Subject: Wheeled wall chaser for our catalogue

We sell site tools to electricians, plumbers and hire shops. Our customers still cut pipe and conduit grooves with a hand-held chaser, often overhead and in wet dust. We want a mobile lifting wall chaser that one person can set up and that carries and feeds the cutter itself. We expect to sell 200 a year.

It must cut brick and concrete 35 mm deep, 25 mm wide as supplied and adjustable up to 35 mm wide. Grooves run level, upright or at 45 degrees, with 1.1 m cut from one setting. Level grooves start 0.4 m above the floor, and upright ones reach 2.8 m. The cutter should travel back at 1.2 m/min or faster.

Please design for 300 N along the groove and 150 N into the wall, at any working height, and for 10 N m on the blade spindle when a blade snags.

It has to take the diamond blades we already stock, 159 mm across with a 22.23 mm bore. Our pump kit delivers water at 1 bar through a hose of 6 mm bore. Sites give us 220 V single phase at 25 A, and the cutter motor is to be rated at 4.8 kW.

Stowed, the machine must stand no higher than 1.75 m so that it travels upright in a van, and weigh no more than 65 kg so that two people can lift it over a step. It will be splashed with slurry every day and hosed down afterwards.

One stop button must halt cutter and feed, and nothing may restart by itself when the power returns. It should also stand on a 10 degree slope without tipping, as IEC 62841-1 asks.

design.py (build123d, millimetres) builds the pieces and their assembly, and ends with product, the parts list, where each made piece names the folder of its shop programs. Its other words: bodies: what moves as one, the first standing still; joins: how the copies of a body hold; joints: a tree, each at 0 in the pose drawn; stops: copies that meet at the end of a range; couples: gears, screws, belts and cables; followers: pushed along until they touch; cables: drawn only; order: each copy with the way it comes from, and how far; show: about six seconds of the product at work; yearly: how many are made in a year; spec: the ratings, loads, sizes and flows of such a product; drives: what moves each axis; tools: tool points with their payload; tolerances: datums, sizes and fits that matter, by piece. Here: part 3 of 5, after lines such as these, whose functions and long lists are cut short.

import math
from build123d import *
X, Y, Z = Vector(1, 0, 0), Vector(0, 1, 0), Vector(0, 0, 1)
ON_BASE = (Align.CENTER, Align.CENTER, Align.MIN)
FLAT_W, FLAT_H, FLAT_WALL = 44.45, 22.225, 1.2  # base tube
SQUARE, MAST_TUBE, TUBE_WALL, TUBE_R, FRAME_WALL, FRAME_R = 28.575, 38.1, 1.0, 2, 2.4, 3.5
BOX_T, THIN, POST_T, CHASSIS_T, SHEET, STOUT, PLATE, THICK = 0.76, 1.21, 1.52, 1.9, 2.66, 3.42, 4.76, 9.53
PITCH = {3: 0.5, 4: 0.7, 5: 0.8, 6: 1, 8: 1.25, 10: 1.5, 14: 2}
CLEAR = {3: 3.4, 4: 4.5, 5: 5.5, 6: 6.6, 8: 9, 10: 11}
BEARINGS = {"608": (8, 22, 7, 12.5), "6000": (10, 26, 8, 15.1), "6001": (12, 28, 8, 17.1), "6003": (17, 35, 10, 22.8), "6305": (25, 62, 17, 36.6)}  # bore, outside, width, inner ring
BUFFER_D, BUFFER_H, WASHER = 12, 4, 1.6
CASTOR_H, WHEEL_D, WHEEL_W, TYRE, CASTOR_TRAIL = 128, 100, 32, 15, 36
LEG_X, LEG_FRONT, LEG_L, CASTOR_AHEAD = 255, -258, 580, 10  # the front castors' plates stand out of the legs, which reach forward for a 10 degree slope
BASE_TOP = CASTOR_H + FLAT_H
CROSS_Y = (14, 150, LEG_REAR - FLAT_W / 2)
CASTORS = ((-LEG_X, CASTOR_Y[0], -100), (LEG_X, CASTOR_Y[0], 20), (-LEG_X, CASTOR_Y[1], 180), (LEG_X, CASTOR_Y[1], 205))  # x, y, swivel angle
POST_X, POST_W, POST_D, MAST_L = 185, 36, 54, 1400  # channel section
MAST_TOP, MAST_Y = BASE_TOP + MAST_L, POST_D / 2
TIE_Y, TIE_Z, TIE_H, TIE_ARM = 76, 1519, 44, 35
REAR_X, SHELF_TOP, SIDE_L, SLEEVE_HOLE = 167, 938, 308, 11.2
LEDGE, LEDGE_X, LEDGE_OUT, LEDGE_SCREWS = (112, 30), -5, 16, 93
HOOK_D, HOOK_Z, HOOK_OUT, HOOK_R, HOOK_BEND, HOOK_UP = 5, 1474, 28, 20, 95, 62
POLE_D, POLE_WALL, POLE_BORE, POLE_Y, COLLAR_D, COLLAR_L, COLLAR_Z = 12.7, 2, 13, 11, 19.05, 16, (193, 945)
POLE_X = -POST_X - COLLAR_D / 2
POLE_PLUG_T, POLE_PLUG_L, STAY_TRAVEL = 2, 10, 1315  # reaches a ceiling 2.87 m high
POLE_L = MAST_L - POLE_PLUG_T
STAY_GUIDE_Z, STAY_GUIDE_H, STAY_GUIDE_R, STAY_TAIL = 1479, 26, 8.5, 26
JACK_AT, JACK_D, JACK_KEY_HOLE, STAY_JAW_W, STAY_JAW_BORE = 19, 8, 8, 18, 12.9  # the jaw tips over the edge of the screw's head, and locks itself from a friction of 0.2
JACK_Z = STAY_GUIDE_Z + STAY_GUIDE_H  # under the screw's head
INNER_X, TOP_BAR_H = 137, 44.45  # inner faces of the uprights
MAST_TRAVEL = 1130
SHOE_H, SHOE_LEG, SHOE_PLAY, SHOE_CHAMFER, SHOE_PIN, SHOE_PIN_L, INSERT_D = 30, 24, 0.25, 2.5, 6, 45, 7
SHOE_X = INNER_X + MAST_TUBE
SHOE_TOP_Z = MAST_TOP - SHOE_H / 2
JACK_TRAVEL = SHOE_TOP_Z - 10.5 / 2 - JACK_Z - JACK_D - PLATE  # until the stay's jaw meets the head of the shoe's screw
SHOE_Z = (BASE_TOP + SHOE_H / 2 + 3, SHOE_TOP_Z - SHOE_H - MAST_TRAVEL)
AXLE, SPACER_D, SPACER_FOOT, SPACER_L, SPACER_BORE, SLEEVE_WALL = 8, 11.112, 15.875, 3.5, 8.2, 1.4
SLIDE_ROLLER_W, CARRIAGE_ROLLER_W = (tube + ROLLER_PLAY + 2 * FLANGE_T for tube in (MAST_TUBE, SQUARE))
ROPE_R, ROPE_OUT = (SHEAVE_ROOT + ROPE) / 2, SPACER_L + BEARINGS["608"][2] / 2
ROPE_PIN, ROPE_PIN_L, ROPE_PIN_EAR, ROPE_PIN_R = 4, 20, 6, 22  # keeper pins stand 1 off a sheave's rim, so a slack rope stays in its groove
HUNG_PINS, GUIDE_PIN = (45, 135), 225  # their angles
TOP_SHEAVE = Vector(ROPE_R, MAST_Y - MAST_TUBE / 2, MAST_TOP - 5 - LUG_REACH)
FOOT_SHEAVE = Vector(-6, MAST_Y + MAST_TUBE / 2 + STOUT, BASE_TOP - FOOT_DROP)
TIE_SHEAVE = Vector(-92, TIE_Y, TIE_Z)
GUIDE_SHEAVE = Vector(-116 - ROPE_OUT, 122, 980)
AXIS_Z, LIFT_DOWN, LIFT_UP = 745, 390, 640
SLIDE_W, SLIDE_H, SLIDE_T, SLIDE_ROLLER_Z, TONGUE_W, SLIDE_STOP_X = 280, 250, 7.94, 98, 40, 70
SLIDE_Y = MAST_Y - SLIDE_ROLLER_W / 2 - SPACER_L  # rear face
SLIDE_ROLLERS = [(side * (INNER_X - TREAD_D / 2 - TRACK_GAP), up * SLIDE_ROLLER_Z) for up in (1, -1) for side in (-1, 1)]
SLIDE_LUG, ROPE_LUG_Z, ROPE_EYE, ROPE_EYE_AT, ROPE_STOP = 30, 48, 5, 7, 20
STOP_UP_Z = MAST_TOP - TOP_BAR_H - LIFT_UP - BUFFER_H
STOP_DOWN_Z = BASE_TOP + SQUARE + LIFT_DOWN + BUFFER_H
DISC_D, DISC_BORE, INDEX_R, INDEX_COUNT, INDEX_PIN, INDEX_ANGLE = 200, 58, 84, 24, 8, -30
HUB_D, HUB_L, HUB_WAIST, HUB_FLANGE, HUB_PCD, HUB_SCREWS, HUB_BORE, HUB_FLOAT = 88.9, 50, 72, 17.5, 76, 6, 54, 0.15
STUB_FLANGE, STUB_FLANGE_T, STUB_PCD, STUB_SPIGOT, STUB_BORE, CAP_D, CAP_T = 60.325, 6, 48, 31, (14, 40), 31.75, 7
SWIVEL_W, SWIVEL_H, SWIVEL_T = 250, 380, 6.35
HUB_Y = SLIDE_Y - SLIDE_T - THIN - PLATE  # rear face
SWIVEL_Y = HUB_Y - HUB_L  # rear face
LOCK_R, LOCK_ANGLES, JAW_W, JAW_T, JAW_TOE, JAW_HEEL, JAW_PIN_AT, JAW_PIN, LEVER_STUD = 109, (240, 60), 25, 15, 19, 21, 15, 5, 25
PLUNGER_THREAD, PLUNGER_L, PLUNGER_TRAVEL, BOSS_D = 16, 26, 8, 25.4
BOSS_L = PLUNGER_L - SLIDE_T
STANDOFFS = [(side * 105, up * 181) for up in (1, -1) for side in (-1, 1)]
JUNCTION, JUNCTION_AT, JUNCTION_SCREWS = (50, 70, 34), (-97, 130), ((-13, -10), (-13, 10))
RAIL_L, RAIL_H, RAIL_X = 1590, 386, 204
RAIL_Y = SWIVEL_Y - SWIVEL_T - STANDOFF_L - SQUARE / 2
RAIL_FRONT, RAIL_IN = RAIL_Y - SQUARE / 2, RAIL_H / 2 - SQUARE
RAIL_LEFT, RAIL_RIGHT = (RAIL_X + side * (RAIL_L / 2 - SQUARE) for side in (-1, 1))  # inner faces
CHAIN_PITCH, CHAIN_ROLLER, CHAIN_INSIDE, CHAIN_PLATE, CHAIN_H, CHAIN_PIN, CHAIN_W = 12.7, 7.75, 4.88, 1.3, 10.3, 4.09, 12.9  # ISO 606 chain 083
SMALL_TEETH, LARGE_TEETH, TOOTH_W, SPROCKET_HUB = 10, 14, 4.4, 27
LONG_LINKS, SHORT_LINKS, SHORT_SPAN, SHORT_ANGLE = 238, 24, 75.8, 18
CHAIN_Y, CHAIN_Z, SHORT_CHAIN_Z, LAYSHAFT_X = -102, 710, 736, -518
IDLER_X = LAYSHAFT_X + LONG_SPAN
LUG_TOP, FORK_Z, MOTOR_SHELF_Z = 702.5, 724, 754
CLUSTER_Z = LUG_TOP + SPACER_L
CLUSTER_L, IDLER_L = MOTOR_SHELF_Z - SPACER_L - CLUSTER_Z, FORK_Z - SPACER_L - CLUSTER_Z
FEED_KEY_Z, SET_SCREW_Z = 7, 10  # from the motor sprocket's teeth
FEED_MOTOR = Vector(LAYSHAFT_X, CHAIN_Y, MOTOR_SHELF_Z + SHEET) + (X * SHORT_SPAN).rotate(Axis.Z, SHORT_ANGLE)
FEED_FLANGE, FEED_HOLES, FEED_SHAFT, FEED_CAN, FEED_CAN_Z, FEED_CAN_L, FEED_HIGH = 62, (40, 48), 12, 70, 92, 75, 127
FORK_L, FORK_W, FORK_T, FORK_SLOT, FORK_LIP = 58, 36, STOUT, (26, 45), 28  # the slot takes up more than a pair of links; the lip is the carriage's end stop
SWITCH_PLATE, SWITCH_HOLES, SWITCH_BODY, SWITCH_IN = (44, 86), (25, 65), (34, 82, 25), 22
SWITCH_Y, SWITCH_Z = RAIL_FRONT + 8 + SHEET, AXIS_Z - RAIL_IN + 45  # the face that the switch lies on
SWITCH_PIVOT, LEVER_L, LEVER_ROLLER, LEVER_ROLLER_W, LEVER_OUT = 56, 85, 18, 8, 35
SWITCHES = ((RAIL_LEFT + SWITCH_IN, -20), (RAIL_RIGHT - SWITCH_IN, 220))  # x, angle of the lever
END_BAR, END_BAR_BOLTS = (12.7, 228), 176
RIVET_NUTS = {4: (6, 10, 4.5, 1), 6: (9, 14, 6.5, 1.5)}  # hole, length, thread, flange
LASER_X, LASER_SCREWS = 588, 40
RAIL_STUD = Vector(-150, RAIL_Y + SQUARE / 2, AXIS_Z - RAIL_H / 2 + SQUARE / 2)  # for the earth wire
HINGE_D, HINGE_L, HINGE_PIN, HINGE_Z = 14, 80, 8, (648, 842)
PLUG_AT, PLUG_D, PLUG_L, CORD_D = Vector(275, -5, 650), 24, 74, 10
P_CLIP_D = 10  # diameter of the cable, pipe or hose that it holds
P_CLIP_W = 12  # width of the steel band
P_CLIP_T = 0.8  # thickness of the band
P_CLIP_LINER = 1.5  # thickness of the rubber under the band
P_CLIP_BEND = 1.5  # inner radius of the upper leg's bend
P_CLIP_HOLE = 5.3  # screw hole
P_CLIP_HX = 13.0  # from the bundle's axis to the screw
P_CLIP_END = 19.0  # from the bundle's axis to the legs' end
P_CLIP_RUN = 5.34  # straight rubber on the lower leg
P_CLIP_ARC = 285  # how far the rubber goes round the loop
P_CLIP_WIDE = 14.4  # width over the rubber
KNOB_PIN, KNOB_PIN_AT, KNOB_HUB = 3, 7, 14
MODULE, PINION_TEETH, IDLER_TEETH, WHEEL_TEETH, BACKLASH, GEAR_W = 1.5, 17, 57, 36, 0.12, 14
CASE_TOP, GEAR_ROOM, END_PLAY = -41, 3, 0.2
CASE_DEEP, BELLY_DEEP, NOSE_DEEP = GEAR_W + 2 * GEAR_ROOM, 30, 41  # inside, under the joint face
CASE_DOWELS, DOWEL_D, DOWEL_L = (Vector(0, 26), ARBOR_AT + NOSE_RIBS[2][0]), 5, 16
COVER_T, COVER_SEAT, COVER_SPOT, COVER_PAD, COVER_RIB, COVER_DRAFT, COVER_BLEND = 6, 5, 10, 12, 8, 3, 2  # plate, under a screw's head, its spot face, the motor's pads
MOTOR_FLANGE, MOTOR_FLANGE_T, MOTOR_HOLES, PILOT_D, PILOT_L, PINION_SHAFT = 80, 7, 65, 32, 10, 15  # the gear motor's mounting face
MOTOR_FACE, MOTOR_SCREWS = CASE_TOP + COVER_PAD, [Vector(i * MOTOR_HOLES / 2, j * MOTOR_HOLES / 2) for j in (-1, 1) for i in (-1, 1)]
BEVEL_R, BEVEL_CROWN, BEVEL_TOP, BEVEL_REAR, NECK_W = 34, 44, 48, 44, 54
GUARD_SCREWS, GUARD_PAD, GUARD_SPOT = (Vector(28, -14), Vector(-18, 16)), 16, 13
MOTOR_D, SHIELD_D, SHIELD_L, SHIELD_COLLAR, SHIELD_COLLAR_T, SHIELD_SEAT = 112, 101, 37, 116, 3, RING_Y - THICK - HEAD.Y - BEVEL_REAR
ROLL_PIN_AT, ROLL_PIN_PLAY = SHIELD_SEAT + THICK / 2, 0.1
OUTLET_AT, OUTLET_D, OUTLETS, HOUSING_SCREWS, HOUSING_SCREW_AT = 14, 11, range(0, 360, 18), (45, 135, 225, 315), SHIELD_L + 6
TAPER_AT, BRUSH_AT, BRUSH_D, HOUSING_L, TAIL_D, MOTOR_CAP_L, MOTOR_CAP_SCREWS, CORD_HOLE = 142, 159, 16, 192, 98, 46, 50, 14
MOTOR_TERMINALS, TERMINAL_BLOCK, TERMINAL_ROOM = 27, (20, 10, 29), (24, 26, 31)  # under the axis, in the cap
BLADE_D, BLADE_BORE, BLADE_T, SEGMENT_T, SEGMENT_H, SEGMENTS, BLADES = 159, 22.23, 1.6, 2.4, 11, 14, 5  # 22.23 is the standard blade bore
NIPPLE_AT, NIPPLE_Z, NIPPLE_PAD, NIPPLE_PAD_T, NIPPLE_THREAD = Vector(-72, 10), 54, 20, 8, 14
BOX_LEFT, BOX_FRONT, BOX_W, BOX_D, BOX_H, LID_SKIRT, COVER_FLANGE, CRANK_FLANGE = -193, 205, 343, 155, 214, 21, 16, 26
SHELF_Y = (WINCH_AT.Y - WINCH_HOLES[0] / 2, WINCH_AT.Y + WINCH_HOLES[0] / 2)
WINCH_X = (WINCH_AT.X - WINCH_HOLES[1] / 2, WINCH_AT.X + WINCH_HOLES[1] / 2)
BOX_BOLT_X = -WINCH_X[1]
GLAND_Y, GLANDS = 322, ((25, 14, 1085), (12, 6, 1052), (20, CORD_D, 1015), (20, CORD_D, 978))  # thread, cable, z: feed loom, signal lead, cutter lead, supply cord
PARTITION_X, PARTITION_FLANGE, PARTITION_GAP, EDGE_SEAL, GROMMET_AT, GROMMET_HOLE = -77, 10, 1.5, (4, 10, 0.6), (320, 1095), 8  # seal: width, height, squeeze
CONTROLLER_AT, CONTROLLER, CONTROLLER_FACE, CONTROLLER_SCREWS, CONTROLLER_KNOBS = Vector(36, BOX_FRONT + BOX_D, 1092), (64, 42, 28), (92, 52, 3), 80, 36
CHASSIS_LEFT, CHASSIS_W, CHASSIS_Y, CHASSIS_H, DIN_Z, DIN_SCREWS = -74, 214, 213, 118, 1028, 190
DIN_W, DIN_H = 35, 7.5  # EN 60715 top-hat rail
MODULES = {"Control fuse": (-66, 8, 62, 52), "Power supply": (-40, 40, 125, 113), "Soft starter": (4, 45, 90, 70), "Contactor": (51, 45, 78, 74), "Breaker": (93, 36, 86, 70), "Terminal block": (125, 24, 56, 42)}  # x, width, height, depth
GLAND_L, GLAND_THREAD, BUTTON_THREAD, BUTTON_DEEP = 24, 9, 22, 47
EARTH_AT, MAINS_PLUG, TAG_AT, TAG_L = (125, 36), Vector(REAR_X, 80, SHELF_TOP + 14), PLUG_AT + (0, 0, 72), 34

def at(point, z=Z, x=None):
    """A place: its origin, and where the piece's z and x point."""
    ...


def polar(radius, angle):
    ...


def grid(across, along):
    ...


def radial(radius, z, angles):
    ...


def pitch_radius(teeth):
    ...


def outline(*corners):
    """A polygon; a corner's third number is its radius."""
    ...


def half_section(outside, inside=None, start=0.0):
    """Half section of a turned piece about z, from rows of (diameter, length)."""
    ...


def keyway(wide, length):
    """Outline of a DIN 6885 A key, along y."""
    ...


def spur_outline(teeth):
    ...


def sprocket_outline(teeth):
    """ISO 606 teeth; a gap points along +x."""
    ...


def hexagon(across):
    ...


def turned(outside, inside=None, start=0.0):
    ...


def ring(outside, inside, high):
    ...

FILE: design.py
def make_plunger_body():
    with BuildPart() as body:
        revolve(half_section([(PLUNGER_THREAD, PLUNGER_L + 1)], start=-PLUNGER_L), Axis.Z)
        extrude(hexagon(19), 8)
        Hole(INDEX_PIN / 2 + 0.03)
    return body.part


def make_plunger_pin():
    return turned([(INDEX_PIN, PLUNGER_L + PLUNGER_TRAVEL + 8.1), (19, 15), (31, 14)], start=-PLUNGER_L - PLUNGER_TRAVEL)


def make_star_knob():
    with BuildPart() as knob:
        with BuildSketch(Plane.XY.offset(13)) as star:
            Circle(20)
            with PolarLocations(22.4, 7):
                Circle(6, mode=Mode.SUBTRACT)
            fillet(star.vertices(), 2.4)
        extrude(amount=13)
        Cylinder(KNOB_HUB / 2, 13, align=ON_BASE)
        Cylinder(8 / 2, 14, align=ON_BASE, mode=Mode.SUBTRACT)
        with Locations(at((0, 0, KNOB_PIN_AT), X)):
            Hole(KNOB_PIN / 2)
    return knob.part


def hinge_barrel(way):
    with BuildPart() as barrel:
        revolve(Plane.XZ * outline((0, 0), (HINGE_D / 2, 0), (HINGE_D / 2, way * HINGE_L / 2, 5), (0, way * HINGE_L / 2)), Axis.Z)
    return barrel.part


def make_hinge_pin():
    with BuildPart() as half:
        add(hinge_barrel(-1))
        Cylinder(HINGE_PIN / 2, 29, align=ON_BASE)
    return half.part


def make_hinge_socket():
    with BuildPart() as half:
        add(hinge_barrel(1))
        Cylinder(HINGE_PIN / 2 + 0.1, 30, align=ON_BASE, mode=Mode.SUBTRACT)
    return half.part


# ================================================================ bought units: feed drive
def chain_pins(links, teeth, span):
    """The pins, clockwise from the top of the first sprocket; the second is a small one at x = span."""
    first, second = pitch_radius(teeth), pitch_radius(SMALL_TEETH)
    lean = math.degrees(math.asin((first - second) / span))
    run, wrap = polar(span, lean)[0] / CHAIN_PITCH, SMALL_TEETH * (0.5 - lean / 180)
    pins = []
    for k in range(links):
        if k < run:
            pins.append(Vector(k * CHAIN_PITCH, first).rotate(Axis.Z, -lean))
        elif k < run + wrap:
            pins.append(X * span + (Y * second).rotate(Axis.Z, -lean - (k - run) * 360 / SMALL_TEETH))
        elif k < 2 * run + wrap:
            pins.append(X * span + Vector((run + wrap - k) * CHAIN_PITCH, -second).rotate(Axis.Z, lean))
        else:
            pins.append((-Y * first).rotate(Axis.Z, lean - (k - 2 * run - wrap) * 360 / teeth))
    return pins


def make_chain(links, teeth, span):
    with BuildSketch() as plate:
        with GridLocations(CHAIN_PITCH, 0, 2, 1):
            Circle(CHAIN_H / 2)
        Rectangle(CHAIN_PITCH, 0.7 * CHAIN_H)
    with BuildPart() as inner:
        extrude(plate.sketch, CHAIN_INSIDE / 2 + CHAIN_PLATE, both=True)
        Box(3 * CHAIN_PITCH, 2 * CHAIN_H, CHAIN_INSIDE, mode=Mode.SUBTRACT)
        with GridLocations(CHAIN_PITCH, 0, 2, 1):
            Cylinder(CHAIN_ROLLER / 2, CHAIN_INSIDE)
    with BuildPart() as outer:
        extrude(Plane.XY.offset(CHAIN_INSIDE / 2 + CHAIN_PLATE) * plate.sketch, CHAIN_PLATE)
        with GridLocations(CHAIN_PITCH, 0, 2, 1), Locations((0, 0, CHAIN_W / 2)):
            Cylinder(CHAIN_PIN / 2, (CHAIN_W - CHAIN_INSIDE) / 2 - CHAIN_PLATE, align=(Align.CENTER, Align.CENTER, Align.MAX))
    pins = chain_pins(links, teeth, span)
    places = [at((a + b) / 2, Z, b - a) for a, b in zip(pins, pins[1:] + pins[:1])]
    solids = [inner.part.solid().moved(place) for place in places[::2]]
    solids += [outer.part.solid().moved(place * Rot(turn, 0, 0)) for place in places[1::2] for turn in (0, 180)]
    return Part(Compound(solids).wrapped)


def make_motor_sprocket():
    with BuildPart() as sprocket:
        extrude(sprocket_outline(SMALL_TEETH), TOOTH_W / 2, both=True)
        Cylinder(SPROCKET_HUB / 2, MOTOR_SHELF_Z - SHORT_CHAIN_Z - 2, align=ON_BASE)
        Hole(FEED_SHAFT / 2)
        Box(FEED_SHAFT / 2 + 1.8, 4, 40, align=(Align.MIN, Align.CENTER, Align.CENTER), mode=Mode.SUBTRACT)
        with Locations(at((SPROCKET_HUB / 2, 0, SET_SCREW_Z), X)):
            Hole(5 / 2, SPROCKET_HUB / 2)
    return sprocket.part


def make_idler_sprocket():
    with BuildPart() as sprocket:
        extrude(sprocket_outline(SMALL_TEETH), TOOTH_W / 2, both=True)
        with Locations((0, 0, CLUSTER_Z - CHAIN_Z + 0.3)):
            Cylinder(SPROCKET_HUB / 2, IDLER_L - 0.6, align=ON_BASE)
        Hole(BEARINGS["608"][3] / 2 + 0.05)
    return sprocket.part


def make_idler_ring():
    return ring(BEARINGS["608"][3], AXLE, IDLER_L)


def make_feed_gearbox():
    """The origin is on the flange, where the shaft leaves it."""
    with BuildPart() as gearbox:
        with BuildSketch():
            RectangleRounded(FEED_FLANGE, FEED_FLANGE, 6)
        extrude(amount=FEED_HIGH - 6)
        Cylinder(FEED_FLANGE / 2 - 6, FEED_HIGH, align=ON_BASE)
        with Locations((-FEED_FLANGE / 2, 0, 34)):
            Box(26, FEED_FLANGE - 12, FEED_CAN_Z - FEED_CAN / 2 - 34, align=(Align.MAX, Align.CENTER, Align.MIN))  # terminal box
        with Locations((0, 0, 54)):
            Box(FEED_FLANGE + 4, FEED_FLANGE + 4, 6)  # joint of the case
        with Locations(at((0, 0, 0), -Z)):
            Hole(FEED_SHAFT / 2 + 0.05, 40)
            with Locations(*grid(*FEED_HOLES)):
                Hole(6 / 2, 14)
    return gearbox.part


def make_feed_motor():
    return turned([(FEED_CAN - 6, 4), (FEED_CAN, FEED_CAN_L - 16), (FEED_CAN - 4, 8), (24, 4)])


def make_feed_shaft():
    out = FEED_MOTOR.Z - SHORT_CHAIN_Z + 4
    with BuildPart() as shaft:
        revolve(half_section([(FEED_SHAFT, out + 39.9)], start=-out), Axis.Z)
        extrude(at((FEED_SHAFT / 2 - 2.5, 0, SHORT_CHAIN_Z + FEED_KEY_Z - FEED_MOTOR.Z), X) * keyway(4, 16), 5, mode=Mode.SUBTRACT)
    return shaft.part

def make_limit_switch():
    """It lies on z = 0; y points to its head."""
    with BuildPart() as switch:
        with BuildSketch():
            RectangleRounded(*SWITCH_BODY[:2], 3)
            with Locations((0, SWITCH_PIVOT - 3)):
                RectangleRounded(22, 28, 2)
        extrude(amount=SWITCH_BODY[2])
        with Locations((0, SWITCH_PIVOT, 0)):
            Cylinder(7, LEVER_OUT - 2.1, align=ON_BASE)
        with Locations((0, SWITCH_PIVOT, LEVER_OUT)):
            Hole(3.55, 20)
        with Locations(at((0, 0, 0), -Z)), Locations(*grid(*SWITCH_HOLES)):
            Hole(5 / 2, 14)
    return switch.part


def make_switch_lever():
    with BuildPart() as lever:
        with BuildSketch():
            with Locations((LEVER_L / 2 - 4, 0)):
                SlotCenterToCenter(LEVER_L + 8, 12)
            with Locations((LEVER_L / 2, 0)):
                SlotOverall(LEVER_L - 24, 5.5, mode=Mode.SUBTRACT)
        extrude(amount=-2)
        with Locations((0, 0, -19)):
            Cylinder(3.5, 22, align=ON_BASE)
        with Locations((LEVER_L, 0, 0)):
            Cylinder(LEVER_ROLLER / 2, LEVER_ROLLER_W, align=ON_BASE)
    return lever.part


def make_line_laser():
    """Its lens looks along -y."""
    with BuildPart() as laser:
        with BuildSketch():
            SlotCenterToCenter(LASER_SCREWS, 12)
            with GridLocations(LASER_SCREWS, 0, 2, 1):
                Circle(CLEAR[4] / 2, mode=Mode.SUBTRACT)
        extrude(amount=3)
        extrude(Plane.XZ * outline((-15, 0), (15, 0), (15, 13, 4), (-15, 13, 4)), 13, both=True)
        with Locations(at((0, -13, 7), -Y)):
            Hole(4, 2)
    return laser.part


def make_junction_box():
    with BuildPart() as box:
        with BuildSketch():
            RectangleRounded(*JUNCTION[:2], 5)
        extrude(amount=JUNCTION[2])
        with Locations(at((0, 0, 0), -Z)), Locations(*JUNCTION_SCREWS):
            Hole(5 / 2, 9)
    return box.part


def make_cutter_coupler():
    """Plug and socket, which hang in the cutter lead; the origin is their middle."""
    neck = CORD_D / 2 + 2
    with BuildPart() as coupler:
        revolve(Plane.XZ * outline((0, -PLUG_L / 2), (neck, -PLUG_L / 2), (PLUG_D / 2, -PLUG_L / 2 + 18), (PLUG_D / 2, PLUG_L / 2 - 18), (neck, PLUG_L / 2), (0, PLUG_L / 2)), Axis.Z)
        Hole(CORD_D / 2)
    return coupler.part


def make_p_clip_band():
    r, b = P_CLIP_D / 2 + P_CLIP_LINER + P_CLIP_T / 2, P_CLIP_BEND + P_CLIP_T / 2  # to the middle of the band: the loop, the upper leg's bend
    zl, zu = r + P_CLIP_T / 2, 1.5 * P_CLIP_T + 0.2
    fall = math.asin((zl - zu - b) / (r + b))
    xb = (r + b) * math.cos(fall)
    deg = math.degrees(fall)
    with BuildPart() as band:
        with BuildLine(Plane.XZ) as path:
            Line((P_CLIP_END, P_CLIP_T / 2), (0, P_CLIP_T / 2))
            CenterArc((0, zl), r, -90, -270 - deg)
            CenterArc((xb, zu + b), b, 180 - deg, 90 + deg)
            Line((xb, zu), (P_CLIP_END, zu))
        with BuildSketch(Plane(origin=(P_CLIP_END, 0, P_CLIP_T / 2), x_dir=(0, 1, 0), z_dir=(-1, 0, 0))):
            Rectangle(P_CLIP_W, P_CLIP_T)
        sweep(path=path.line)
        with Locations((P_CLIP_HX, 0)):
            Cylinder(P_CLIP_HOLE / 2, 10, mode=Mode.SUBTRACT)
        fillet(band.edges().filter_by(Axis.Z).group_by(Axis.X)[-1], 0.4 * P_CLIP_W)  # the legs' rounded ends
    return band.part


def make_p_clip_liner():
    r = P_CLIP_D / 2 + P_CLIP_LINER  # the band's inside
    zl = r + P_CLIP_T
    with BuildPart() as liner:
        with BuildSketch(Plane.YZ) as channel:  # a channel that grips the band's edges
            with Locations((0, (P_CLIP_T + P_CLIP_LINER - 0.8) / 2)):
                Rectangle(P_CLIP_WIDE, P_CLIP_T + P_CLIP_LINER + 0.8)
            with Locations((0, P_CLIP_T / 2)):
                Rectangle(P_CLIP_W + 0.1, P_CLIP_T + 0.1, mode=Mode.SUBTRACT)
            with Locations((0, -0.5)):
                Rectangle(P_CLIP_W - 4, 1.2, mode=Mode.SUBTRACT)
        extrude(amount=P_CLIP_RUN)
        revolve(channel.sketch, axis=Axis((0, 0, zl), (0, 1, 0)), revolution_arc=P_CLIP_ARC)
        split(bisect_by=Plane.XY)  # the screw presses the lips flat on the face below
    return liner.part


# ================================================================ bought units: cutter
def make_gear_head():
    """The gear motor's bevel housing and end shield; the origin is HEAD. The clamp ring grips its seat, behind the collar."""
    low, face = MOTOR_FACE + MOTOR_FLANGE_T, at((0, BEVEL_REAR, 0), Y)
    with BuildPart() as head:
        with BuildSketch(Plane.XY.offset(MOTOR_FACE)):
            RectangleRounded(MOTOR_FLANGE, MOTOR_FLANGE, (MOTOR_FLANGE - MOTOR_HOLES) / 2)
            with Locations(*MOTOR_SCREWS):
                Circle(CLEAR[5] / 2, mode=Mode.SUBTRACT)
        extrude(amount=MOTOR_FLANGE_T)
        revolve(half_section([(PILOT_D - 0.03, PILOT_L + 1)], start=MOTOR_FACE - PILOT_L), Axis.Z)
        revolve(Plane.XZ * outline((0, low), (BEVEL_R, low), (BEVEL_R, BEVEL_CROWN, 12), (0, BEVEL_CROWN)), Axis.Z)
        extrude(Plane.XZ * outline((-NECK_W / 2, low), (NECK_W / 2, low), (NECK_W / 2, BEVEL_CROWN - 4, 14), (-NECK_W / 2, BEVEL_CROWN - 4, 14)), BEVEL_REAR, dir=Y)
        with Locations(*[centre + Z * low for centre in GUARD_SCREWS]):
            Cylinder(GUARD_PAD / 2, BEVEL_TOP - low, align=ON_BASE)
        with Locations(*[centre + Z * BEVEL_TOP for centre in GUARD_SCREWS]):
            Hole(6 / 2, 14)
        with Locations(at((0, 0, MOTOR_FACE - PILOT_L), -Z)):
            Hole(PINION_SHAFT / 2 + 0.05, 40)
        with BuildSketch(Plane.XY), Locations((0, BEVEL_REAR)):
            add(outline((0, 0), (SHIELD_D / 2, 0, 5), (SHIELD_D / 2, SHIELD_SEAT - SHIELD_COLLAR_T), (SHIELD_COLLAR / 2, SHIELD_SEAT - SHIELD_COLLAR_T), (SHIELD_COLLAR / 2, SHIELD_SEAT), (MOTOR_D / 2, SHIELD_SEAT),
                        (MOTOR_D / 2, SHIELD_L), (0, SHIELD_L)))
        revolve(axis=Axis.Y)
        with Locations(*[face * where for where in radial(SHIELD_D / 2, OUTLET_AT, OUTLETS)]):
            Hole(OUTLET_D / 2, 6)  # the fan blows out here
        with Locations(face * radial(MOTOR_D / 2, ROLL_PIN_AT, [0])[0]):
            Cylinder(DOWEL_D / 2, DOWEL_L)
    return head.part


def make_pinion_shaft():
    """The origin is level with the gear case's joint face."""
    with BuildPart() as shaft:
        extrude(Plane.XY.offset(-CASE_DEEP / 2) * spur_outline(PINION_TEETH), GEAR_W / 2 + 1, both=True)
        with Locations((0, 0, 1 - GEAR_ROOM)):
            Cylinder(PINION_SHAFT / 2, COVER_PAD - PILOT_L + GEAR_ROOM - 1 + 39.9, align=ON_BASE)
    return shaft.part


def make_motor_housing():
    """With field, armature, fan and brushes inside; z runs along the motor, from the bevel housing's rear face."""
    with BuildPart() as housing:
        revolve(Plane.XZ * outline((0, SHIELD_L), (MOTOR_D / 2, SHIELD_L), (MOTOR_D / 2, TAPER_AT, 60), (TAIL_D / 2, HOUSING_L), (0, HOUSING_L)), Axis.Z)
        with Locations(*radial(MOTOR_D / 2, HOUSING_SCREW_AT, HOUSING_SCREWS)):
            Hole(4 / 2, 8)
        with Locations(*radial(MOTOR_D / 2, BRUSH_AT, (0, 180))):
            Hole(BRUSH_D / 2, 10)
        with Locations(*radial(TAIL_D / 2, BRUSH_AT + 20.5, (0, 180))), GridLocations(6.8, 0, 3, 1):
            Box(4.8, BRUSH_D, 10, mode=Mode.SUBTRACT)  # vents
        with Locations((0, MOTOR_TERMINALS, HOUSING_L)):
            Box(*TERMINAL_BLOCK, align=(Align.CENTER, Align.MAX, Align.MIN))
    return housing.part


def make_motor_cap():
    with BuildPart() as cap:
        revolve(Plane.XZ * outline((0, 0), (TAIL_D / 2, 0), (TAIL_D / 2 - 5, MOTOR_CAP_L, 10), (0, MOTOR_CAP_L)), Axis.Z)
        with Locations((0, 0, MOTOR_CAP_L)), GridLocations(MOTOR_CAP_SCREWS, 0, 2, 1):
            Hole(5, MOTOR_CAP_L - 6)  # screw wells
        with BuildSketch(Plane.XY.offset(MOTOR_CAP_L)), GridLocations(0, 7, 1, 8):
            SlotOverall(30, 3.8)  # air inlets
        extrude(amount=-6, mode=Mode.SUBTRACT)
        with Locations(at((0, TAIL_D / 2, MOTOR_CAP_L / 2), Y)):
            Hole(CORD_HOLE / 2, 12)
        with Locations((0, MOTOR_TERMINALS, 0)):
            Box(*TERMINAL_ROOM, align=ON_BASE, mode=Mode.SUBTRACT)
    return cap.part


def make_brush_cap():
    with BuildPart() as cap:
        Cylinder(BRUSH_D / 2, 8, align=ON_BASE)
        with Locations((0, 0, 8)):
            Box(BRUSH_D, 1.6, 3, mode=Mode.SUBTRACT)
    return cap.part


def make_cord_grommet():
    return turned([(CORD_HOLE + 0.4, 8), (CORD_HOLE + 4, 14)], [(CORD_D, 22)], -8)


def blade_slots():
    with BuildSketch() as slots:
        with PolarLocations(BLADE_D / 2, SEGMENTS):
            SlotOverall(2 * SEGMENT_H + 10, 3)
    return slots.sketch


def make_blade_core():
    with BuildPart() as core:
        add(ring(BLADE_D - 2 * SEGMENT_H, BLADE_BORE, BLADE_T))
        extrude(blade_slots(), BLADE_T, dir=Z, mode=Mode.SUBTRACT)
    return core.part


def make_blade_rim():
    """Diamond segments on the rim of the core."""
    with BuildPart() as rim:
        with Locations((0, 0, (BLADE_T - SEGMENT_T) / 2)):
            add(ring(BLADE_D, BLADE_D - 2 * SEGMENT_H, SEGMENT_T))
        extrude(blade_slots(), SEGMENT_T, both=True, mode=Mode.SUBTRACT)
    return rim.part


def make_water_nipple():
    with BuildPart() as nipple:
        revolve(half_section([(10, NIPPLE_THREAD), (8, 5), (6, 5), (7, 3), (6, 2), (7, 3), (6, 2), (7, 5)], start=-NIPPLE_THREAD), Axis.Z)
        extrude(hexagon(14), 5)
        Hole(2)
    return nipple.part


# ================================================================ bought units: control box
def make_din_rail():
    w, crown = DIN_W / 2, 13.5
    with BuildPart() as rail:
        section = [(w, DIN_H), (crown - 1, DIN_H), (crown - 1, 1), (1 - crown, 1), (1 - crown, DIN_H), (-w, DIN_H), (-w, DIN_H - 1), (-crown, DIN_H - 1), (-crown, 0), (crown, 0), (crown, DIN_H - 1), (w, DIN_H - 1)]
        extrude(Plane.YZ * outline(*section), CHASSIS_W / 2, both=True)
        with GridLocations(DIN_SCREWS, 0, 2, 1):
            Hole(CLEAR[4] / 2)
    return rail.part


def make_module(name):
    """It clips on the rail, whose face is z = 0."""
    _, wide, high, deep = MODULES[name]
    with BuildPart() as module:
        Box(wide, high, deep - 14, align=ON_BASE)
        Box(wide, 45, deep, align=ON_BASE)
        Box(wide, DIN_W + 8, 4, align=(Align.CENTER, Align.CENTER, Align.MAX))
        for across, down in ((DIN_W, 1), (DIN_W - 1.6, 4)):
            Box(wide, across, down, align=(Align.CENTER, Align.CENTER, Align.MAX), mode=Mode.SUBTRACT)
    return module.part


def make_mushroom_button():
    with BuildPart() as button:
        with BuildSketch(Plane.XZ):
            add(outline((0, -BUTTON_DEEP), (BUTTON_THREAD / 2 - 1, -BUTTON_DEEP), (BUTTON_THREAD / 2 - 1, -13), (BUTTON_THREAD / 2, -13), (BUTTON_THREAD / 2, 0), (14.5, 0), (14.5, 7, 1.5), (10, 7), (10, 16), (20, 19), (20, 25, 3), (0, 28)))
        revolve(axis=Axis.Z)
    return button.part


def make_toggle_switch():
    with BuildPart() as switch:
        Box(29, 17.5, 20, align=(Align.CENTER, Align.CENTER, Align.MAX))
        Cylinder(6, 12, align=ON_BASE)
        Cone(1.5, 3, 29, align=ON_BASE)
        with Locations((0, 0, -20)), GridLocations(9.5, 0, 3, 1):
            Box(0.8, 6.3, 16)
    return switch.part


def make_feed_controller():
    """Its face plate lies on z = 0, with the knobs for speed and for force."""
    with BuildPart() as controller:
        Box(*CONTROLLER, align=(Align.CENTER, Align.CENTER, Align.MAX))
        with BuildSketch():
            RectangleRounded(*CONTROLLER_FACE[:2], 4)
            with GridLocations(CONTROLLER_SCREWS, 0, 2, 1):
                Circle(CLEAR[4] / 2, mode=Mode.SUBTRACT)
        extrude(amount=CONTROLLER_FACE[2])
        with Locations((0, 0, CONTROLLER_FACE[2])), GridLocations(CONTROLLER_KNOBS, 0, 2, 1):
            Cone(10, 8.5, 16, align=ON_BASE)
    return controller.part


def make_edge_seal():
    """It is stuck onto the partition's top and rear edge, and has the same origin."""
    wide, band, squeeze = EDGE_SEAL
    deep, high = BOX_D - 2 * BOX_T, BOX_H
    with BuildPart() as seal:
        with BuildSketch(Plane.YZ.offset(-BOX_T / 2)):
            Rectangle(deep + squeeze, high + squeeze, align=Align.MIN)
            Rectangle(deep - band, high - band, align=Align.MIN, mode=Mode.SUBTRACT)
        extrude(amount=wide / 2, both=True)
        Box(BOX_T - 0.1, 2 * (deep - PARTITION_GAP), 2 * (high - PARTITION_GAP), align=(Align.MAX, Align.CENTER, Align.CENTER), mode=Mode.SUBTRACT)
    return seal.part


def make_grommet():
    return turned([(GROMMET_HOLE + 4, 1.8), (GROMMET_HOLE, BOX_T), (GROMMET_HOLE + 4, 1.8)], [(5, BOX_T + 3.6)], -BOX_T - 1.8)


def make_gland(thread):
    with BuildPart() as gland:
        revolve(half_section([(thread, GLAND_THREAD + 1), (thread + 1, GLAND_L - 5), (thread - 3, 4)], start=-GLAND_THREAD), Axis.Z)
        extrude(hexagon(thread + 4), 6)
        Hole(max(cable for size, cable, _ in GLANDS if size == thread) / 2)
    return gland.part


def make_cable_tag():
    return ring(CORD_D + 3, CORD_D, TAG_L)


def make_weld_stud():
    return turned([(5.5, 0.8), (4, 9.2)])


def make_weld_nut():
    with BuildPart() as nut:
        Box(7, 7, 3.5, align=ON_BASE)
        Hole(4 / 2)
    return nut.part


def make_earth_lug():
    with BuildPart() as lug:
        add(ring(8, 4.3, 0.8))
        with Locations((-11, 0, 1.5)):
            Box(12, 4, 3)
        with Locations((-4.5, 0, 0.4)):
            Box(3, 4, 0.8)
    return lug.part


def make_mains_plug():
    """z runs from the pins to the cord."""
    with BuildPart() as plug:
        extrude(Plane.XZ * outline((-20, 0, 3), (20, 0, 3), (20, 24, 10), (9, 46, 2), (-9, 46, 2), (-20, 24, 10)), 14, both=True)
        with PolarLocations(10, 3, start_angle=90):
            Box(2, 7, 21, align=(Align.CENTER, Align.CENTER, Align.MAX))
    return plug.part


# ================================================================ where the pieces go, and in which order
PLACES, BODIES, JOINS, JOINTS, COUPLES, STOPS, FOLLOWERS, ORDER = {}, {"frame": []}, [], [], [], [], [], []
SIDES = (-1, 1)


def place(name, body, *places):
    """Sets copies of a piece on the body that carries them, and gives their names."""
    known = PLACES.setdefault(name, [])
    names = [f"{name}-{len(known) + k + 1}" for k in range(len(places))]
    known += places
    BODIES.setdefault(body, []).extend(names)
    return names


def put(copies, way=Z, travel=60):
    return {"put": copies, "from": [*way], "travel": travel}


def steer(copies, *moves):
    return {"put": copies, "path": [[*move] for move in moves]}


def fit(name, body, way, *points, travel=30):
    """Fasteners that bear at the points and come from the side that they face."""
    return put(place(name, body, *[at(point, way) for point in points]), way, travel)


def group(name, steps):
    ORDER.append({"group": name, "steps": steps})
    return [f"@{name}"]


def join(kind, copies, others):
    JOINS.extend([copy, other, kind] for copy in copies for other in others)


def pair(kind, copies, others):
    JOINS.extend([copy, other, kind] for copy, other in zip(copies, others))


def joint(name, kind, on, point, axis, **more):
    JOINTS.append({"name": name, "type": kind, "on": on, "moves": name, "at": [*point], "axis": [*axis], **more})


def bearing(size, where, inner_body, outer_body, pressed_in=()):
    inner, outer = place(f"Bearing {size} inner ring", inner_body, where), place(f"Bearing {size} outer ring", outer_body, where)
    join("press", outer, pressed_in)
    return inner + outer


def idler(name, piece, size, wide, sleeve_name, on, face, way, turn=0):
    """A wheel, one spacer away from a face; its shoulders are shut in between two ball bearings, which the axle clamps over a sleeve."""
    start = face + way * SPACER_L
    wheel = place(piece, name, at(start, way) * Rot(0, 0, turn))
    joint(name, "hinge", on, start, way)
    steps = [put(wheel), put(bearing(size, at(start, way), on, name, wheel), -way, 20), put(place(sleeve_name, on, at(start + way * BEARINGS[size][2], way)), way),
             put(bearing(size, at(start + way * wide, -way), on, name, wheel), way, 20)]
    return wheel, group(name, steps)


def sheave(name, on, face, way, *more):
    start = face + way * SPACER_L
    wheel = place("Sheave", name, at(start, way))
    joint(name, "hinge", on, start, way)
    return group(name, [put(wheel), put(bearing("608", at(start, way), on, name, wheel), -way, 20), put(place("Spacer", on, at(face, way)), -way), *more])


def keepers(on, piece, back, way, *angles):
    """Pins beside a sheave's rim, pressed in from the back of its plate."""
    pins = place("Dowel 4x20", on, *[back * Pos(*polar(ROPE_PIN_R, angle)) for angle in angles])
    join("press", pins, piece)
    return put(pins, -way, 25)


def hung_sheave(name, on, plate, face, way):
    up = Z if face.Z > AXIS_Z else -Z  # the side that the rope lies on
    return [fit("Hexagon bolt M8x25", on, -way, face - way * STOUT), steer(sheave(name, on, face, way), way * 25, -Z * 30 * (face.Z > AXIS_Z) + way * 30, way * 40),
            fit("Lock nut M8", on, way, face + way * (SPACER_L + BEARINGS["608"][2])), keepers(on, plate, at(face - way * STOUT, way, up.cross(way)), way, *HUNG_PINS)]


def bonding_stud(body, piece, point, way, lead, name="Bonding stud"):
    """A stud for an earth wire, whose lug points along lead."""
    stud = fit(name, body, way, point, travel=12)
    join("weld", stud["put"], piece)
    return [stud, put(place("Earth lug", body, at(point + way * 0.8, way, -lead)), way, 12), fit("Nut M4", body, way, point + way * 1.6, travel=12)]


def base():
    middle = CASTOR_H + FLAT_H / 2
    legs = place("Leg", "frame", *[at((side * LEG_X, LEG_FRONT + LEG_L / 2, middle), Y) for side in SIDES])
    cross = place("Cross tube", "frame", *[at((0, y, middle), X) for y in CROSS_Y])
    posts = place("Post", "frame", *[at((side * POST_X, MAST_Y, BASE_TOP), Z, X * side) for side in SIDES])
    tie = place("Head tie", "frame", at((0, TIE_Y, TIE_Z)))
    rear = place("Rear post", "frame", *[at((side * REAR_X, CROSS_Y[2], BASE_TOP)) for side in SIDES])
    sides = place("Side tube", "frame", *[at((side * REAR_X, POST_D, SHELF_TOP - SQUARE / 2), Y) for side in SIDES])
    shelf = place("Shelf tube", "frame", *[at((0, y, SHELF_TOP - SQUARE / 2), X) for y in SHELF_Y])
    ledge_at = Vector(LEDGE_X, SHELF_Y[0] - SQUARE / 2, SHELF_TOP - SQUARE - CHASSIS_T)
    ledge, ledge_holes = place("Shelf ledge", "frame", at(ledge_at)), [ledge_at + (side * LEDGE_SCREWS / 2, -LEDGE_OUT / 2, 0) for side in SIDES]
    cheeks = place("Guide cheek", "frame", *[at(GUIDE_SHEAVE + X * x, X) for x in (-STOUT, 2 * ROPE_OUT)])
    hooks = place("Hook", "frame", *[at((side * POST_X, MAST_Y, HOOK_Z), Z, X * side) for side in SIDES])
    collars = place("Pole collar", "frame", *[at((POLE_X, POLE_Y, z)) for z in COLLAR_Z]) + place("Stay guide", "frame", at((POLE_X, POLE_Y, STAY_GUIDE_Z)))
    sleeves = place("Crush sleeve", "frame", *[at((x, y, SHELF_TOP - SQUARE)) for x in (*WINCH_X, BOX_BOLT_X) for y in SHELF_Y])
    for copies, others in ((legs, cross), (posts, cross[:1] + tie), (rear, cross[2:]), (sides, shelf), (cheeks + ledge, shelf[:1]), (collars, posts[:1])):
        join("weld", copies, others)
    for copies, others in ((sides, posts), (sides, rear), (hooks, posts), (sleeves, sides[:1] * 2 + shelf * 2)):
        pair("weld", copies, others)
    steps = [put(legs), put(cross), put(posts), put(tie, Y), put(rear), put(sides), put(shelf), put(sleeves), put(cheeks, -Y, 30), put(collars, -X), put(hooks[:1], -X), put(hooks[1:], X),
             put(ledge, -Z), fit("Black screw M4x12", "frame", Z, *[point + Z * CHASSIS_T for point in ledge_holes]), fit("Nut M4", "frame", -Z, *ledge_holes)]
    for k, (x, y, angle) in enumerate(CASTORS, 1):
        top, ahead = Vector(x, y, CASTOR_H), X.rotate(Axis.Z, angle)
        hub = at(top - ahead * CASTOR_TRAIL + Z * (WHEEL_D / 2 - CASTOR_H), Z.cross(ahead), ahead)
        plate = place("Castor plate", "frame", at(top, Z, Y))
        unit = place("Castor fork", f"castor {k}", at(top, Z, ahead)) + place("Castor axle", f"castor {k}", hub) + place("Castor wheel", f"wheel {k}", hub) + place("Castor tyre", f"wheel {k}", hub)
        joint(f"castor {k}", "hinge", "frame", top, Z)
        joint(f"wheel {k}", "hinge", f"castor {k}", hub.position, Z.cross(ahead))
        join("weld", plate, [legs[x > 0]])
        steps.append(put(plate + unit, -Z))
    return steps


def ceiling_stay():
    """Jacked against the ceiling with 500 N, it doubles the castors' grip on the floor for heavy cuts."""
    head, axis = Vector(POLE_X, POLE_Y + JACK_AT, JACK_Z), Vector(POLE_X, POLE_Y, JACK_Z + JACK_D)
    jack = fit("Bright cap screw M8x25", "jack", Z, head, travel=30)
    jaw, pole = place("Stay jaw", "jaw", at(axis)), place("Stay pole", "stay", at((POLE_X, POLE_Y, BASE_TOP)))
    plug = fit("Pole plug", "stay", Z, (POLE_X, POLE_Y, BASE_TOP + POLE_L), travel=15)
    join("press", plug["put"], pole)
    joint("jack", "screw", "frame", head, Z, pitch=PITCH[JACK_D], range=[0, 360 * JACK_TRAVEL / PITCH[JACK_D]])
    joint("jaw", "slide", "frame", axis, Z, range=[0, JACK_TRAVEL])
    joint("stay", "slide", "jaw", axis, Z, range=[0, STAY_TRAVEL], comes_out=True, holds_by=jaw + pole)
    FOLLOWERS.append({"joint": "jaw", "between": jaw + jack["put"], "toward": -1})
    STOPS.extend([{"joint": "jack", "at": 0, "between": jack["put"] + ["Stay guide-1"]}, {"joint": "stay", "at": 0, "between": pole + ["Cross tube-1"]}])
    return [jack, put(jaw, Z, 60), put(group("pole", [put(pole), plug]), Z, MAST_L)]


def inner_mast():
    uprights = place("Upright", "mast", *[at((side * (INNER_X + MAST_TUBE / 2), MAST_Y, BASE_TOP), Z, X * side) for side in SIDES])
    top = place("Top bar", "mast", at((0, MAST_Y, MAST_TOP - TOP_BAR_H / 2), X))
    foot = place("Foot bar", "mast", at((0, MAST_Y, BASE_TOP + SQUARE / 2), X))
    lugs = place("Sheave lug", "mast", at(TOP_SHEAVE, -Y)) + place("Foot lug", "mast", at(FOOT_SHEAVE - Y * STOUT, Y))
    join("weld", uprights, top + foot)
    pair("weld", lugs, top + foot)
    steps, guides = [put(uprights), put(top + foot, Y), put(lugs[:1], -Y), put(lugs[1:], Y), *hung_sheave("foot sheave", "mast", lugs[1:], FOOT_SHEAVE, Y)], []
    for side in SIDES:
        shoes = place("Mast shoe", "mast", *[at((side * SHOE_X, MAST_Y, z), Z, X * side) for z in SHOE_Z])
        pins = place("Grooved pin 6x45", "mast", *[at((side * (SHOE_X - SHOE_LEG / 2), MAST_Y - SHOE_PIN_L / 2, z), Y) for z in SHOE_Z])
        guide = place("Mast shoe", "frame", at((side * (SHOE_X + SHOE_PLAY), MAST_Y, SHOE_TOP_Z), Z, X * side))
        insert = fit("Insert M6x7", "frame", X * side, (side * (POST_X - POST_T), MAST_Y, SHOE_TOP_Z), travel=10)
        pair("press", pins + insert["put"], shoes + guide)  # the knurled insert is melted in
        steps += [put(shoes, X * side), put(pins, Y)]
        guides += [put(group(f"guide shoe {len(guides) // 2 + 1}", [put(guide), insert])), fit("Black button screw with thread lock M6x8", "frame", X * side, (side * POST_X, MAST_Y, SHOE_TOP_Z))]
    joint("mast", "slide", "frame", (0, MAST_Y, BASE_TOP), Z, range=[0, MAST_TRAVEL], after={"lift": LIFT_UP}, holds_by=["Winch frame-1", "Winch drum-1"])
    STOPS.extend([{"joint": "mast", "at": 0, "between": [foot[0], "Cross tube-1"]}, {"joint": "mast", "at": MAST_TRAVEL, "between": [shoes[1], guide[0]]}])
    guide_sheave = sheave("guide sheave", "frame", GUIDE_SHEAVE, X, put(place("Spacer", "frame", at(GUIDE_SHEAVE + X * 2 * ROPE_OUT, -X)), X))
    return [put(guide_sheave, -Y, 160), fit("Hexagon bolt M8x30", "frame", -X, GUIDE_SHEAVE - X * STOUT), fit("Lock nut M8", "frame", X, GUIDE_SHEAVE + X * (2 * ROPE_OUT + STOUT)),
            keepers("frame", ["Guide cheek-1", "Guide cheek-2"], at(GUIDE_SHEAVE + X * (ROPE_OUT - ROPE_PIN_L / 2), X), X, GUIDE_PIN),
            *hung_sheave("tie sheave", "frame", ["Head tie-1"], TIE_SHEAVE, -Y), put(group("inner mast", steps), Z, MAST_L + 20), *guides,
            *hung_sheave("top sheave", "mast", lugs[:1], TOP_SHEAVE, Y)]


def lift_slide():
    centre, eye = Vector(0, SLIDE_Y, AXIS_Z), SLIDE_Y + 20
    plunger_at = centre + (X * INDEX_R).rotate(Axis.Y, -INDEX_ANGLE)
    plate = place("Slide plate", "lift", at(centre, -Y))
    axle = place("Stub axle", "lift", at(centre, -Y))
    boss = place("Plunger boss", "lift", at(plunger_at, Y))
    lugs = place("Slide lug", "lift", *[at((x, SLIDE_Y, z), Z, Y) for x, z in ((ROPE_EYE_AT, AXIS_Z + ROPE_LUG_Z), (-SLIDE_STOP_X, STOP_UP_Z - SLIDE_T), (SLIDE_STOP_X, STOP_DOWN_Z))])
    buffers = place("Buffer", "lift", at((6 - SLIDE_STOP_X, eye, STOP_UP_Z), -Z), at((6 + SLIDE_STOP_X, eye, STOP_DOWN_Z)))
    join("weld", boss + lugs, plate)
    pair("glue", buffers, lugs[1:])
    joint("lift", "slide", "mast", centre, Z, range=[-LIFT_DOWN, LIFT_UP], holds_by=["Winch drum-1", "Winch frame-1"])
    STOPS.extend([{"joint": "lift", "at": LIFT_UP, "between": [buffers[0], "Top bar-1"]}, {"joint": "lift", "at": -LIFT_DOWN, "between": [buffers[1], "Foot bar-1"]}])
    faces = [centre + (x, 0, z) for x, z in SLIDE_ROLLERS]
    steps = []
    for k, face in enumerate(faces, 1):
        _, roller = idler(f"slide roller {k}", "Slide roller", "608", SLIDE_ROLLER_W, "Slide sleeve", "lift", face, Y)
        steps.append(steer(roller, -X * math.copysign(20, face.X), -Y * 80))
    ways = [X.rotate(Axis.Y, 360 * k / HUB_SCREWS) for k in range(HUB_SCREWS)]
    weldment = group("slide", [put(plate), put(boss + lugs, Y, 80), put(axle, Y, 80), fit("Countersunk screw with thread lock M6x16", "lift", -Y, *[centre - Y * SLIDE_T + way * STUB_PCD / 2 for way in ways]),
                               put(buffers[:1], Z, 10), put(buffers[1:], -Z, 10)])
    steps += [put(place("Spacer", "lift", *[at(face, Y) for face in faces]), -Y), put(weldment, -Y),
              fit("Button screw M8x75", "lift", -Y, *[face - Y * SLIDE_T for face in faces], travel=85), fit("Lock nut M8", "lift", Y, *[face + Y * (SPACER_L + SLIDE_ROLLER_W) for face in faces]),
              steer(place("Rope stop", "lift", at((0, TOP_SHEAVE.Y + ROPE_OUT, AXIS_Z + ROPE_LUG_Z), -Z)), -Z * 2, Y * 40)]

    hub_at, front = Vector(0, HUB_Y, AXIS_Z), Vector(0, SWIVEL_Y, AXIS_Z)
    hub = place("Swivel hub", "swivel", at(hub_at, -Y))
    junction = front + (JUNCTION_AT[0], 0, JUNCTION_AT[1])
    circle = [way * HUB_PCD / 2 for way in ways]
    turntable = group("turntable", [
        put(hub), put(bearing("6305", at(hub_at, -Y), "lift", "swivel", hub), Y, 20), put(bearing("6305", at(front, Y), "lift", "swivel", hub), -Y, 20),
        put(place("Index disc", "swivel", at(hub_at, Y)), Y), fit("Countersunk screw with thread lock M6x16", "swivel", Y, *[hub_at + Y * PLATE + point for point in circle]),
        put(place("Swivel plate", "swivel", at(front, -Y)), -Y), fit("Countersunk screw with thread lock M6x16", "swivel", -Y, *[front - Y * SWIVEL_T + point for point in circle]),
        put(place("Junction box", "swivel", at(junction, Y)), Y), fit("Button screw M5x12", "swivel", -Y, *[junction + (x, -SWIVEL_T, z) for x, z in JUNCTION_SCREWS])])
    clamps = []
    for angle in LOCK_ANGLES:
        outward = X.rotate(Axis.Y, -angle)
        lock_at = centre + outward * LOCK_R
        pad = place("Lock pad", "lift", at(lock_at - Y * SLIDE_T, -Y, outward))
        jaw = place("Lock jaw", "lift", at(lock_at - Y * (SLIDE_T + THIN), -Y, outward))
        pin = place("Dowel 5x20", "lift", at(lock_at + outward * JAW_PIN_AT, -Y))
        join("press", pin, jaw)
        clamps += [put(pad, outward, 50), put(jaw, outward, 50), put(pin, Y, 30), put(place("Clamping lever", "lift", at(lock_at, Y, -Z * math.copysign(1, outward.Z))), Y, 30)]
    plunger = place("Plunger body", "lift", at(plunger_at + Y * BOSS_L, Y)) + place("Plunger pin", "plunger", at(plunger_at + Y * BOSS_L, Y))
    joint("plunger", "slide", "lift", plunger_at, Y, range=[0, PLUNGER_TRAVEL])
    # The plunger sets the rail in steps of 15 degrees, and springs back in when let go. The two jaws hold it, and brake it when they are eased.
    joint("swivel", "hinge", "lift", centre, -Y, range=[-180, 180], after={"lift": LIFT_UP, "plunger": PLUNGER_TRAVEL}, holds_by=[plunger[1], "Index disc-1"])
    return steps + [put(turntable, -Y, 80), fit("Axle cap", "lift", -Y, front - Y * HUB_FLOAT), fit("Countersunk screw with thread lock M8x20", "lift", -Y, front - Y * (HUB_FLOAT + CAP_T)),
                    *clamps, put(plunger, Y, 40)]

def rail():
    middle, edge, outside = Vector(RAIL_X, RAIL_Y, AXIS_Z), RAIL_H / 2 - SQUARE / 2, RAIL_RIGHT + SQUARE
    tubes = place("Rail tube", "swivel", *[at(middle + Z * up * edge, X, Z * up) for up in (1, -1)])
    ends = place("Rail end", "swivel", *[at(middle + X * side * (RAIL_L - SQUARE) / 2, Z, X * side) for side in SIDES])
    standoffs = place("Standoff", "swivel", *[at((x, RAIL_Y + SQUARE / 2, AXIS_Z + z), Y) for x, z in STANDOFFS])
    bracket = place("Motor bracket", "swivel", at((RAIL_LEFT, RAIL_FRONT, MOTOR_SHELF_Z)))
    lugs = place("Sprocket lug", "swivel", at((RAIL_LEFT, CHAIN_Y, LUG_TOP - SHEET)), at((RAIL_RIGHT, CHAIN_Y, LUG_TOP - SHEET), Z, -X))
    fork = place("Idler fork", "swivel", at((RAIL_RIGHT, CHAIN_Y, FORK_Z), Z, -X))
    plates = place("Switch plate", "swivel", *[at((x, SWITCH_Y, SWITCH_Z), -Y) for x, _ in SWITCHES])
    for copies, others in ((tubes, ends), (standoffs[:2] + bracket, tubes[:1]), (standoffs[2:] + plates, tubes[1:]), (bracket + lugs[:1] + plates[:1], ends[:1]), (fork + lugs[1:] + plates[1:], ends[1:])):
        join("weld", copies, others)
    bolts = [Vector(outside, RAIL_Y, AXIS_Z + side * END_BAR_BOLTS / 2) for side in SIDES]
    feet = [Vector(LASER_X + side * LASER_SCREWS / 2, RAIL_Y, AXIS_Z + RAIL_H / 2) for side in SIDES]
    spares = [foot - Z * RAIL_H for foot in feet]  # the laser fits either tube
    nuts, laser_nuts, spare_nuts = fit("Rivet nut M6", "swivel", X, *bolts), fit("Rivet nut M4", "swivel", Z, *feet), fit("Rivet nut M4", "swivel", -Z, *spares)
    join("crimp", nuts["put"], ends[1:])  # rivet nuts are upset behind the tube's wall
    join("crimp", laser_nuts["put"], tubes[:1])
    join("crimp", spare_nuts["put"], tubes[1:])
    bar_face, laser_up = RIVET_NUTS[6][3] + END_BAR[0], Z * RIVET_NUTS[4][3]
    steps = [put(tubes), put(ends[:1], -X), put(ends[1:], X), put(standoffs + bracket + lugs + fork, Y, 100), put(plates, -Y), nuts, laser_nuts, spare_nuts,
             fit("Black screw M4x12", "swivel", -Z, *[spare - laser_up for spare in spares]), *bonding_stud("swivel", tubes[1:], RAIL_STUD, Y, -X),
             put(place("End bar", "swivel", at((outside + bar_face - END_BAR[0] / 2, RAIL_Y, AXIS_Z))), X), fit("Washer M6", "swivel", X, *[bolt + X * bar_face for bolt in bolts]),
             fit("Hexagon bolt M6x30", "swivel", X, *[bolt + X * (bar_face + WASHER) for bolt in bolts], travel=40),
             put(place("Line laser", "swivel", at((feet[0] + feet[1]) / 2 + laser_up))), fit("Pan screw M4x16", "swivel", Z, *[foot + laser_up + Z * 3 for foot in feet])]

    layshaft, far = Vector(LAYSHAFT_X, CHAIN_Y, LUG_TOP), Vector(IDLER_X, CHAIN_Y, LUG_TOP)
    cluster, unit = idler("layshaft", "Cluster sprocket", "608", CLUSTER_L, "Layshaft sleeve", "swivel", layshaft, Z)
    sprocket = place("Idler sprocket", "idler", at((IDLER_X, CHAIN_Y, CHAIN_Z), Z, Y))
    joint("idler", "hinge", "swivel", far, Z)
    steps += [put(unit + sprocket + place("Idler ring", "swivel", at(far + Z * SPACER_L)), Y),
              put(place("Spacer", "swivel", at(layshaft), at((LAYSHAFT_X, CHAIN_Y, MOTOR_SHELF_Z), -Z), at(far), at((IDLER_X, CHAIN_Y, FORK_Z), -Z)), Y, 40),
              fit("Hexagon bolt M8x70", "swivel", -Z, layshaft - Z * SHEET, travel=75), fit("Hexagon bolt M8x40", "swivel", -Z, far - Z * SHEET, travel=45),
              fit("Lock nut M8", "swivel", Z, (LAYSHAFT_X, CHAIN_Y, MOTOR_SHELF_Z + SHEET), (IDLER_X, CHAIN_Y, FORK_Z + FORK_T), travel=20)]

    pinion_at = Vector(FEED_MOTOR.X, FEED_MOTOR.Y, SHORT_CHAIN_Z)
    keyed = (chain_pins(SHORT_LINKS, LARGE_TEETH, SHORT_SPAN)[7] - X * SHORT_SPAN).normalized().rotate(Axis.Z, SHORT_ANGLE)  # toward a roller of the chain
    motor = (place("Feed gearbox", "swivel", at(FEED_MOTOR)) + place("Feed motor", "swivel", at(FEED_MOTOR + (-FEED_FLANGE / 2, 0, FEED_CAN_Z), -X))
             + place("Feed shaft", "feed shaft", at(FEED_MOTOR, Z, keyed)))
    pinion = place("Motor sprocket", "feed shaft", at(pinion_at, Z, keyed))
    joint("feed shaft", "hinge", "swivel", FEED_MOTOR, Z)
    short = place("Short chain", "swivel", at((LAYSHAFT_X, CHAIN_Y, SHORT_CHAIN_Z), Z, X.rotate(Axis.Z, SHORT_ANGLE)))
    long = place("Long chain", "swivel", at((LAYSHAFT_X, CHAIN_Y, CHAIN_Z)))
    COUPLES.extend([{"follows": "layshaft", "drive": "feed", "ratio": 360 / (SMALL_TEETH * CHAIN_PITCH), "between": [cluster[0], "Chain dog-1"], "belt": long[0]},
                    {"follows": "idler", "drive": "layshaft", "between": sprocket + cluster, "belt": long[0]},
                    {"follows": "feed shaft", "drive": "layshaft", "between": pinion + cluster, "belt": short[0]}])
    steps += [steer(motor, Z * 25.2, Y * 100), fit("Hexagon bolt with thread lock M6x12", "swivel", -Z, *[FEED_MOTOR + (x, y, -SHEET) for x, y in grid(*FEED_HOLES)], travel=14),
              put(place("Key 4x16", "feed shaft", at(pinion_at + keyed * (FEED_SHAFT / 2 - 2.5) + Z * FEED_KEY_Z, keyed, Z.cross(keyed))), keyed, 5), put(pinion, -Z, 30),
              put(place("Set screw with thread lock M5x6", "feed shaft", at(pinion_at + keyed * SPROCKET_HUB / 2 + Z * SET_SCREW_Z, keyed, Z)), keyed, 10),
              {"put": short, "in_place": "opened"}, {"put": long, "in_place": "opened"}]
    for k, (side, (x, angle)) in enumerate(zip(SIDES, SWITCHES), 1):
        name, back = "left switch" if side < 0 else "right switch", Vector(x, SWITCH_Y, SWITCH_Z)
        pivot = back + (0, LEVER_OUT, SWITCH_PIVOT)
        lever = place("Switch lever", name, at(pivot, Y, X.rotate(Axis.Y, -angle)))
        joint(name, "hinge", "swivel", pivot, -Y * side, range=[0, 30])
        FOLLOWERS.append({"joint": name, "between": [lever[0], f"Striker-{k}"], "toward": -1})
        steps += [put(place("Limit switch", "swivel", at(back, Y, -X)) + lever, Y),
                  fit("Black screw with thread lock M5x12", "swivel", -Y, *[back + (-side * up * SWITCH_HOLES[0] / 2, -SHEET, up * SWITCH_HOLES[1] / 2) for up in SIDES])]
    faces = [Vector(x, SWIVEL_Y, AXIS_Z + z) for x, z in STANDOFFS]
    return [put(group("rail", steps + carriage()), -Y, 100), fit("Washer M8", "swivel", Y, *faces), fit("Hexagon bolt with thread lock M8x20", "swivel", Y, *[face + Y * WASHER for face in faces])]
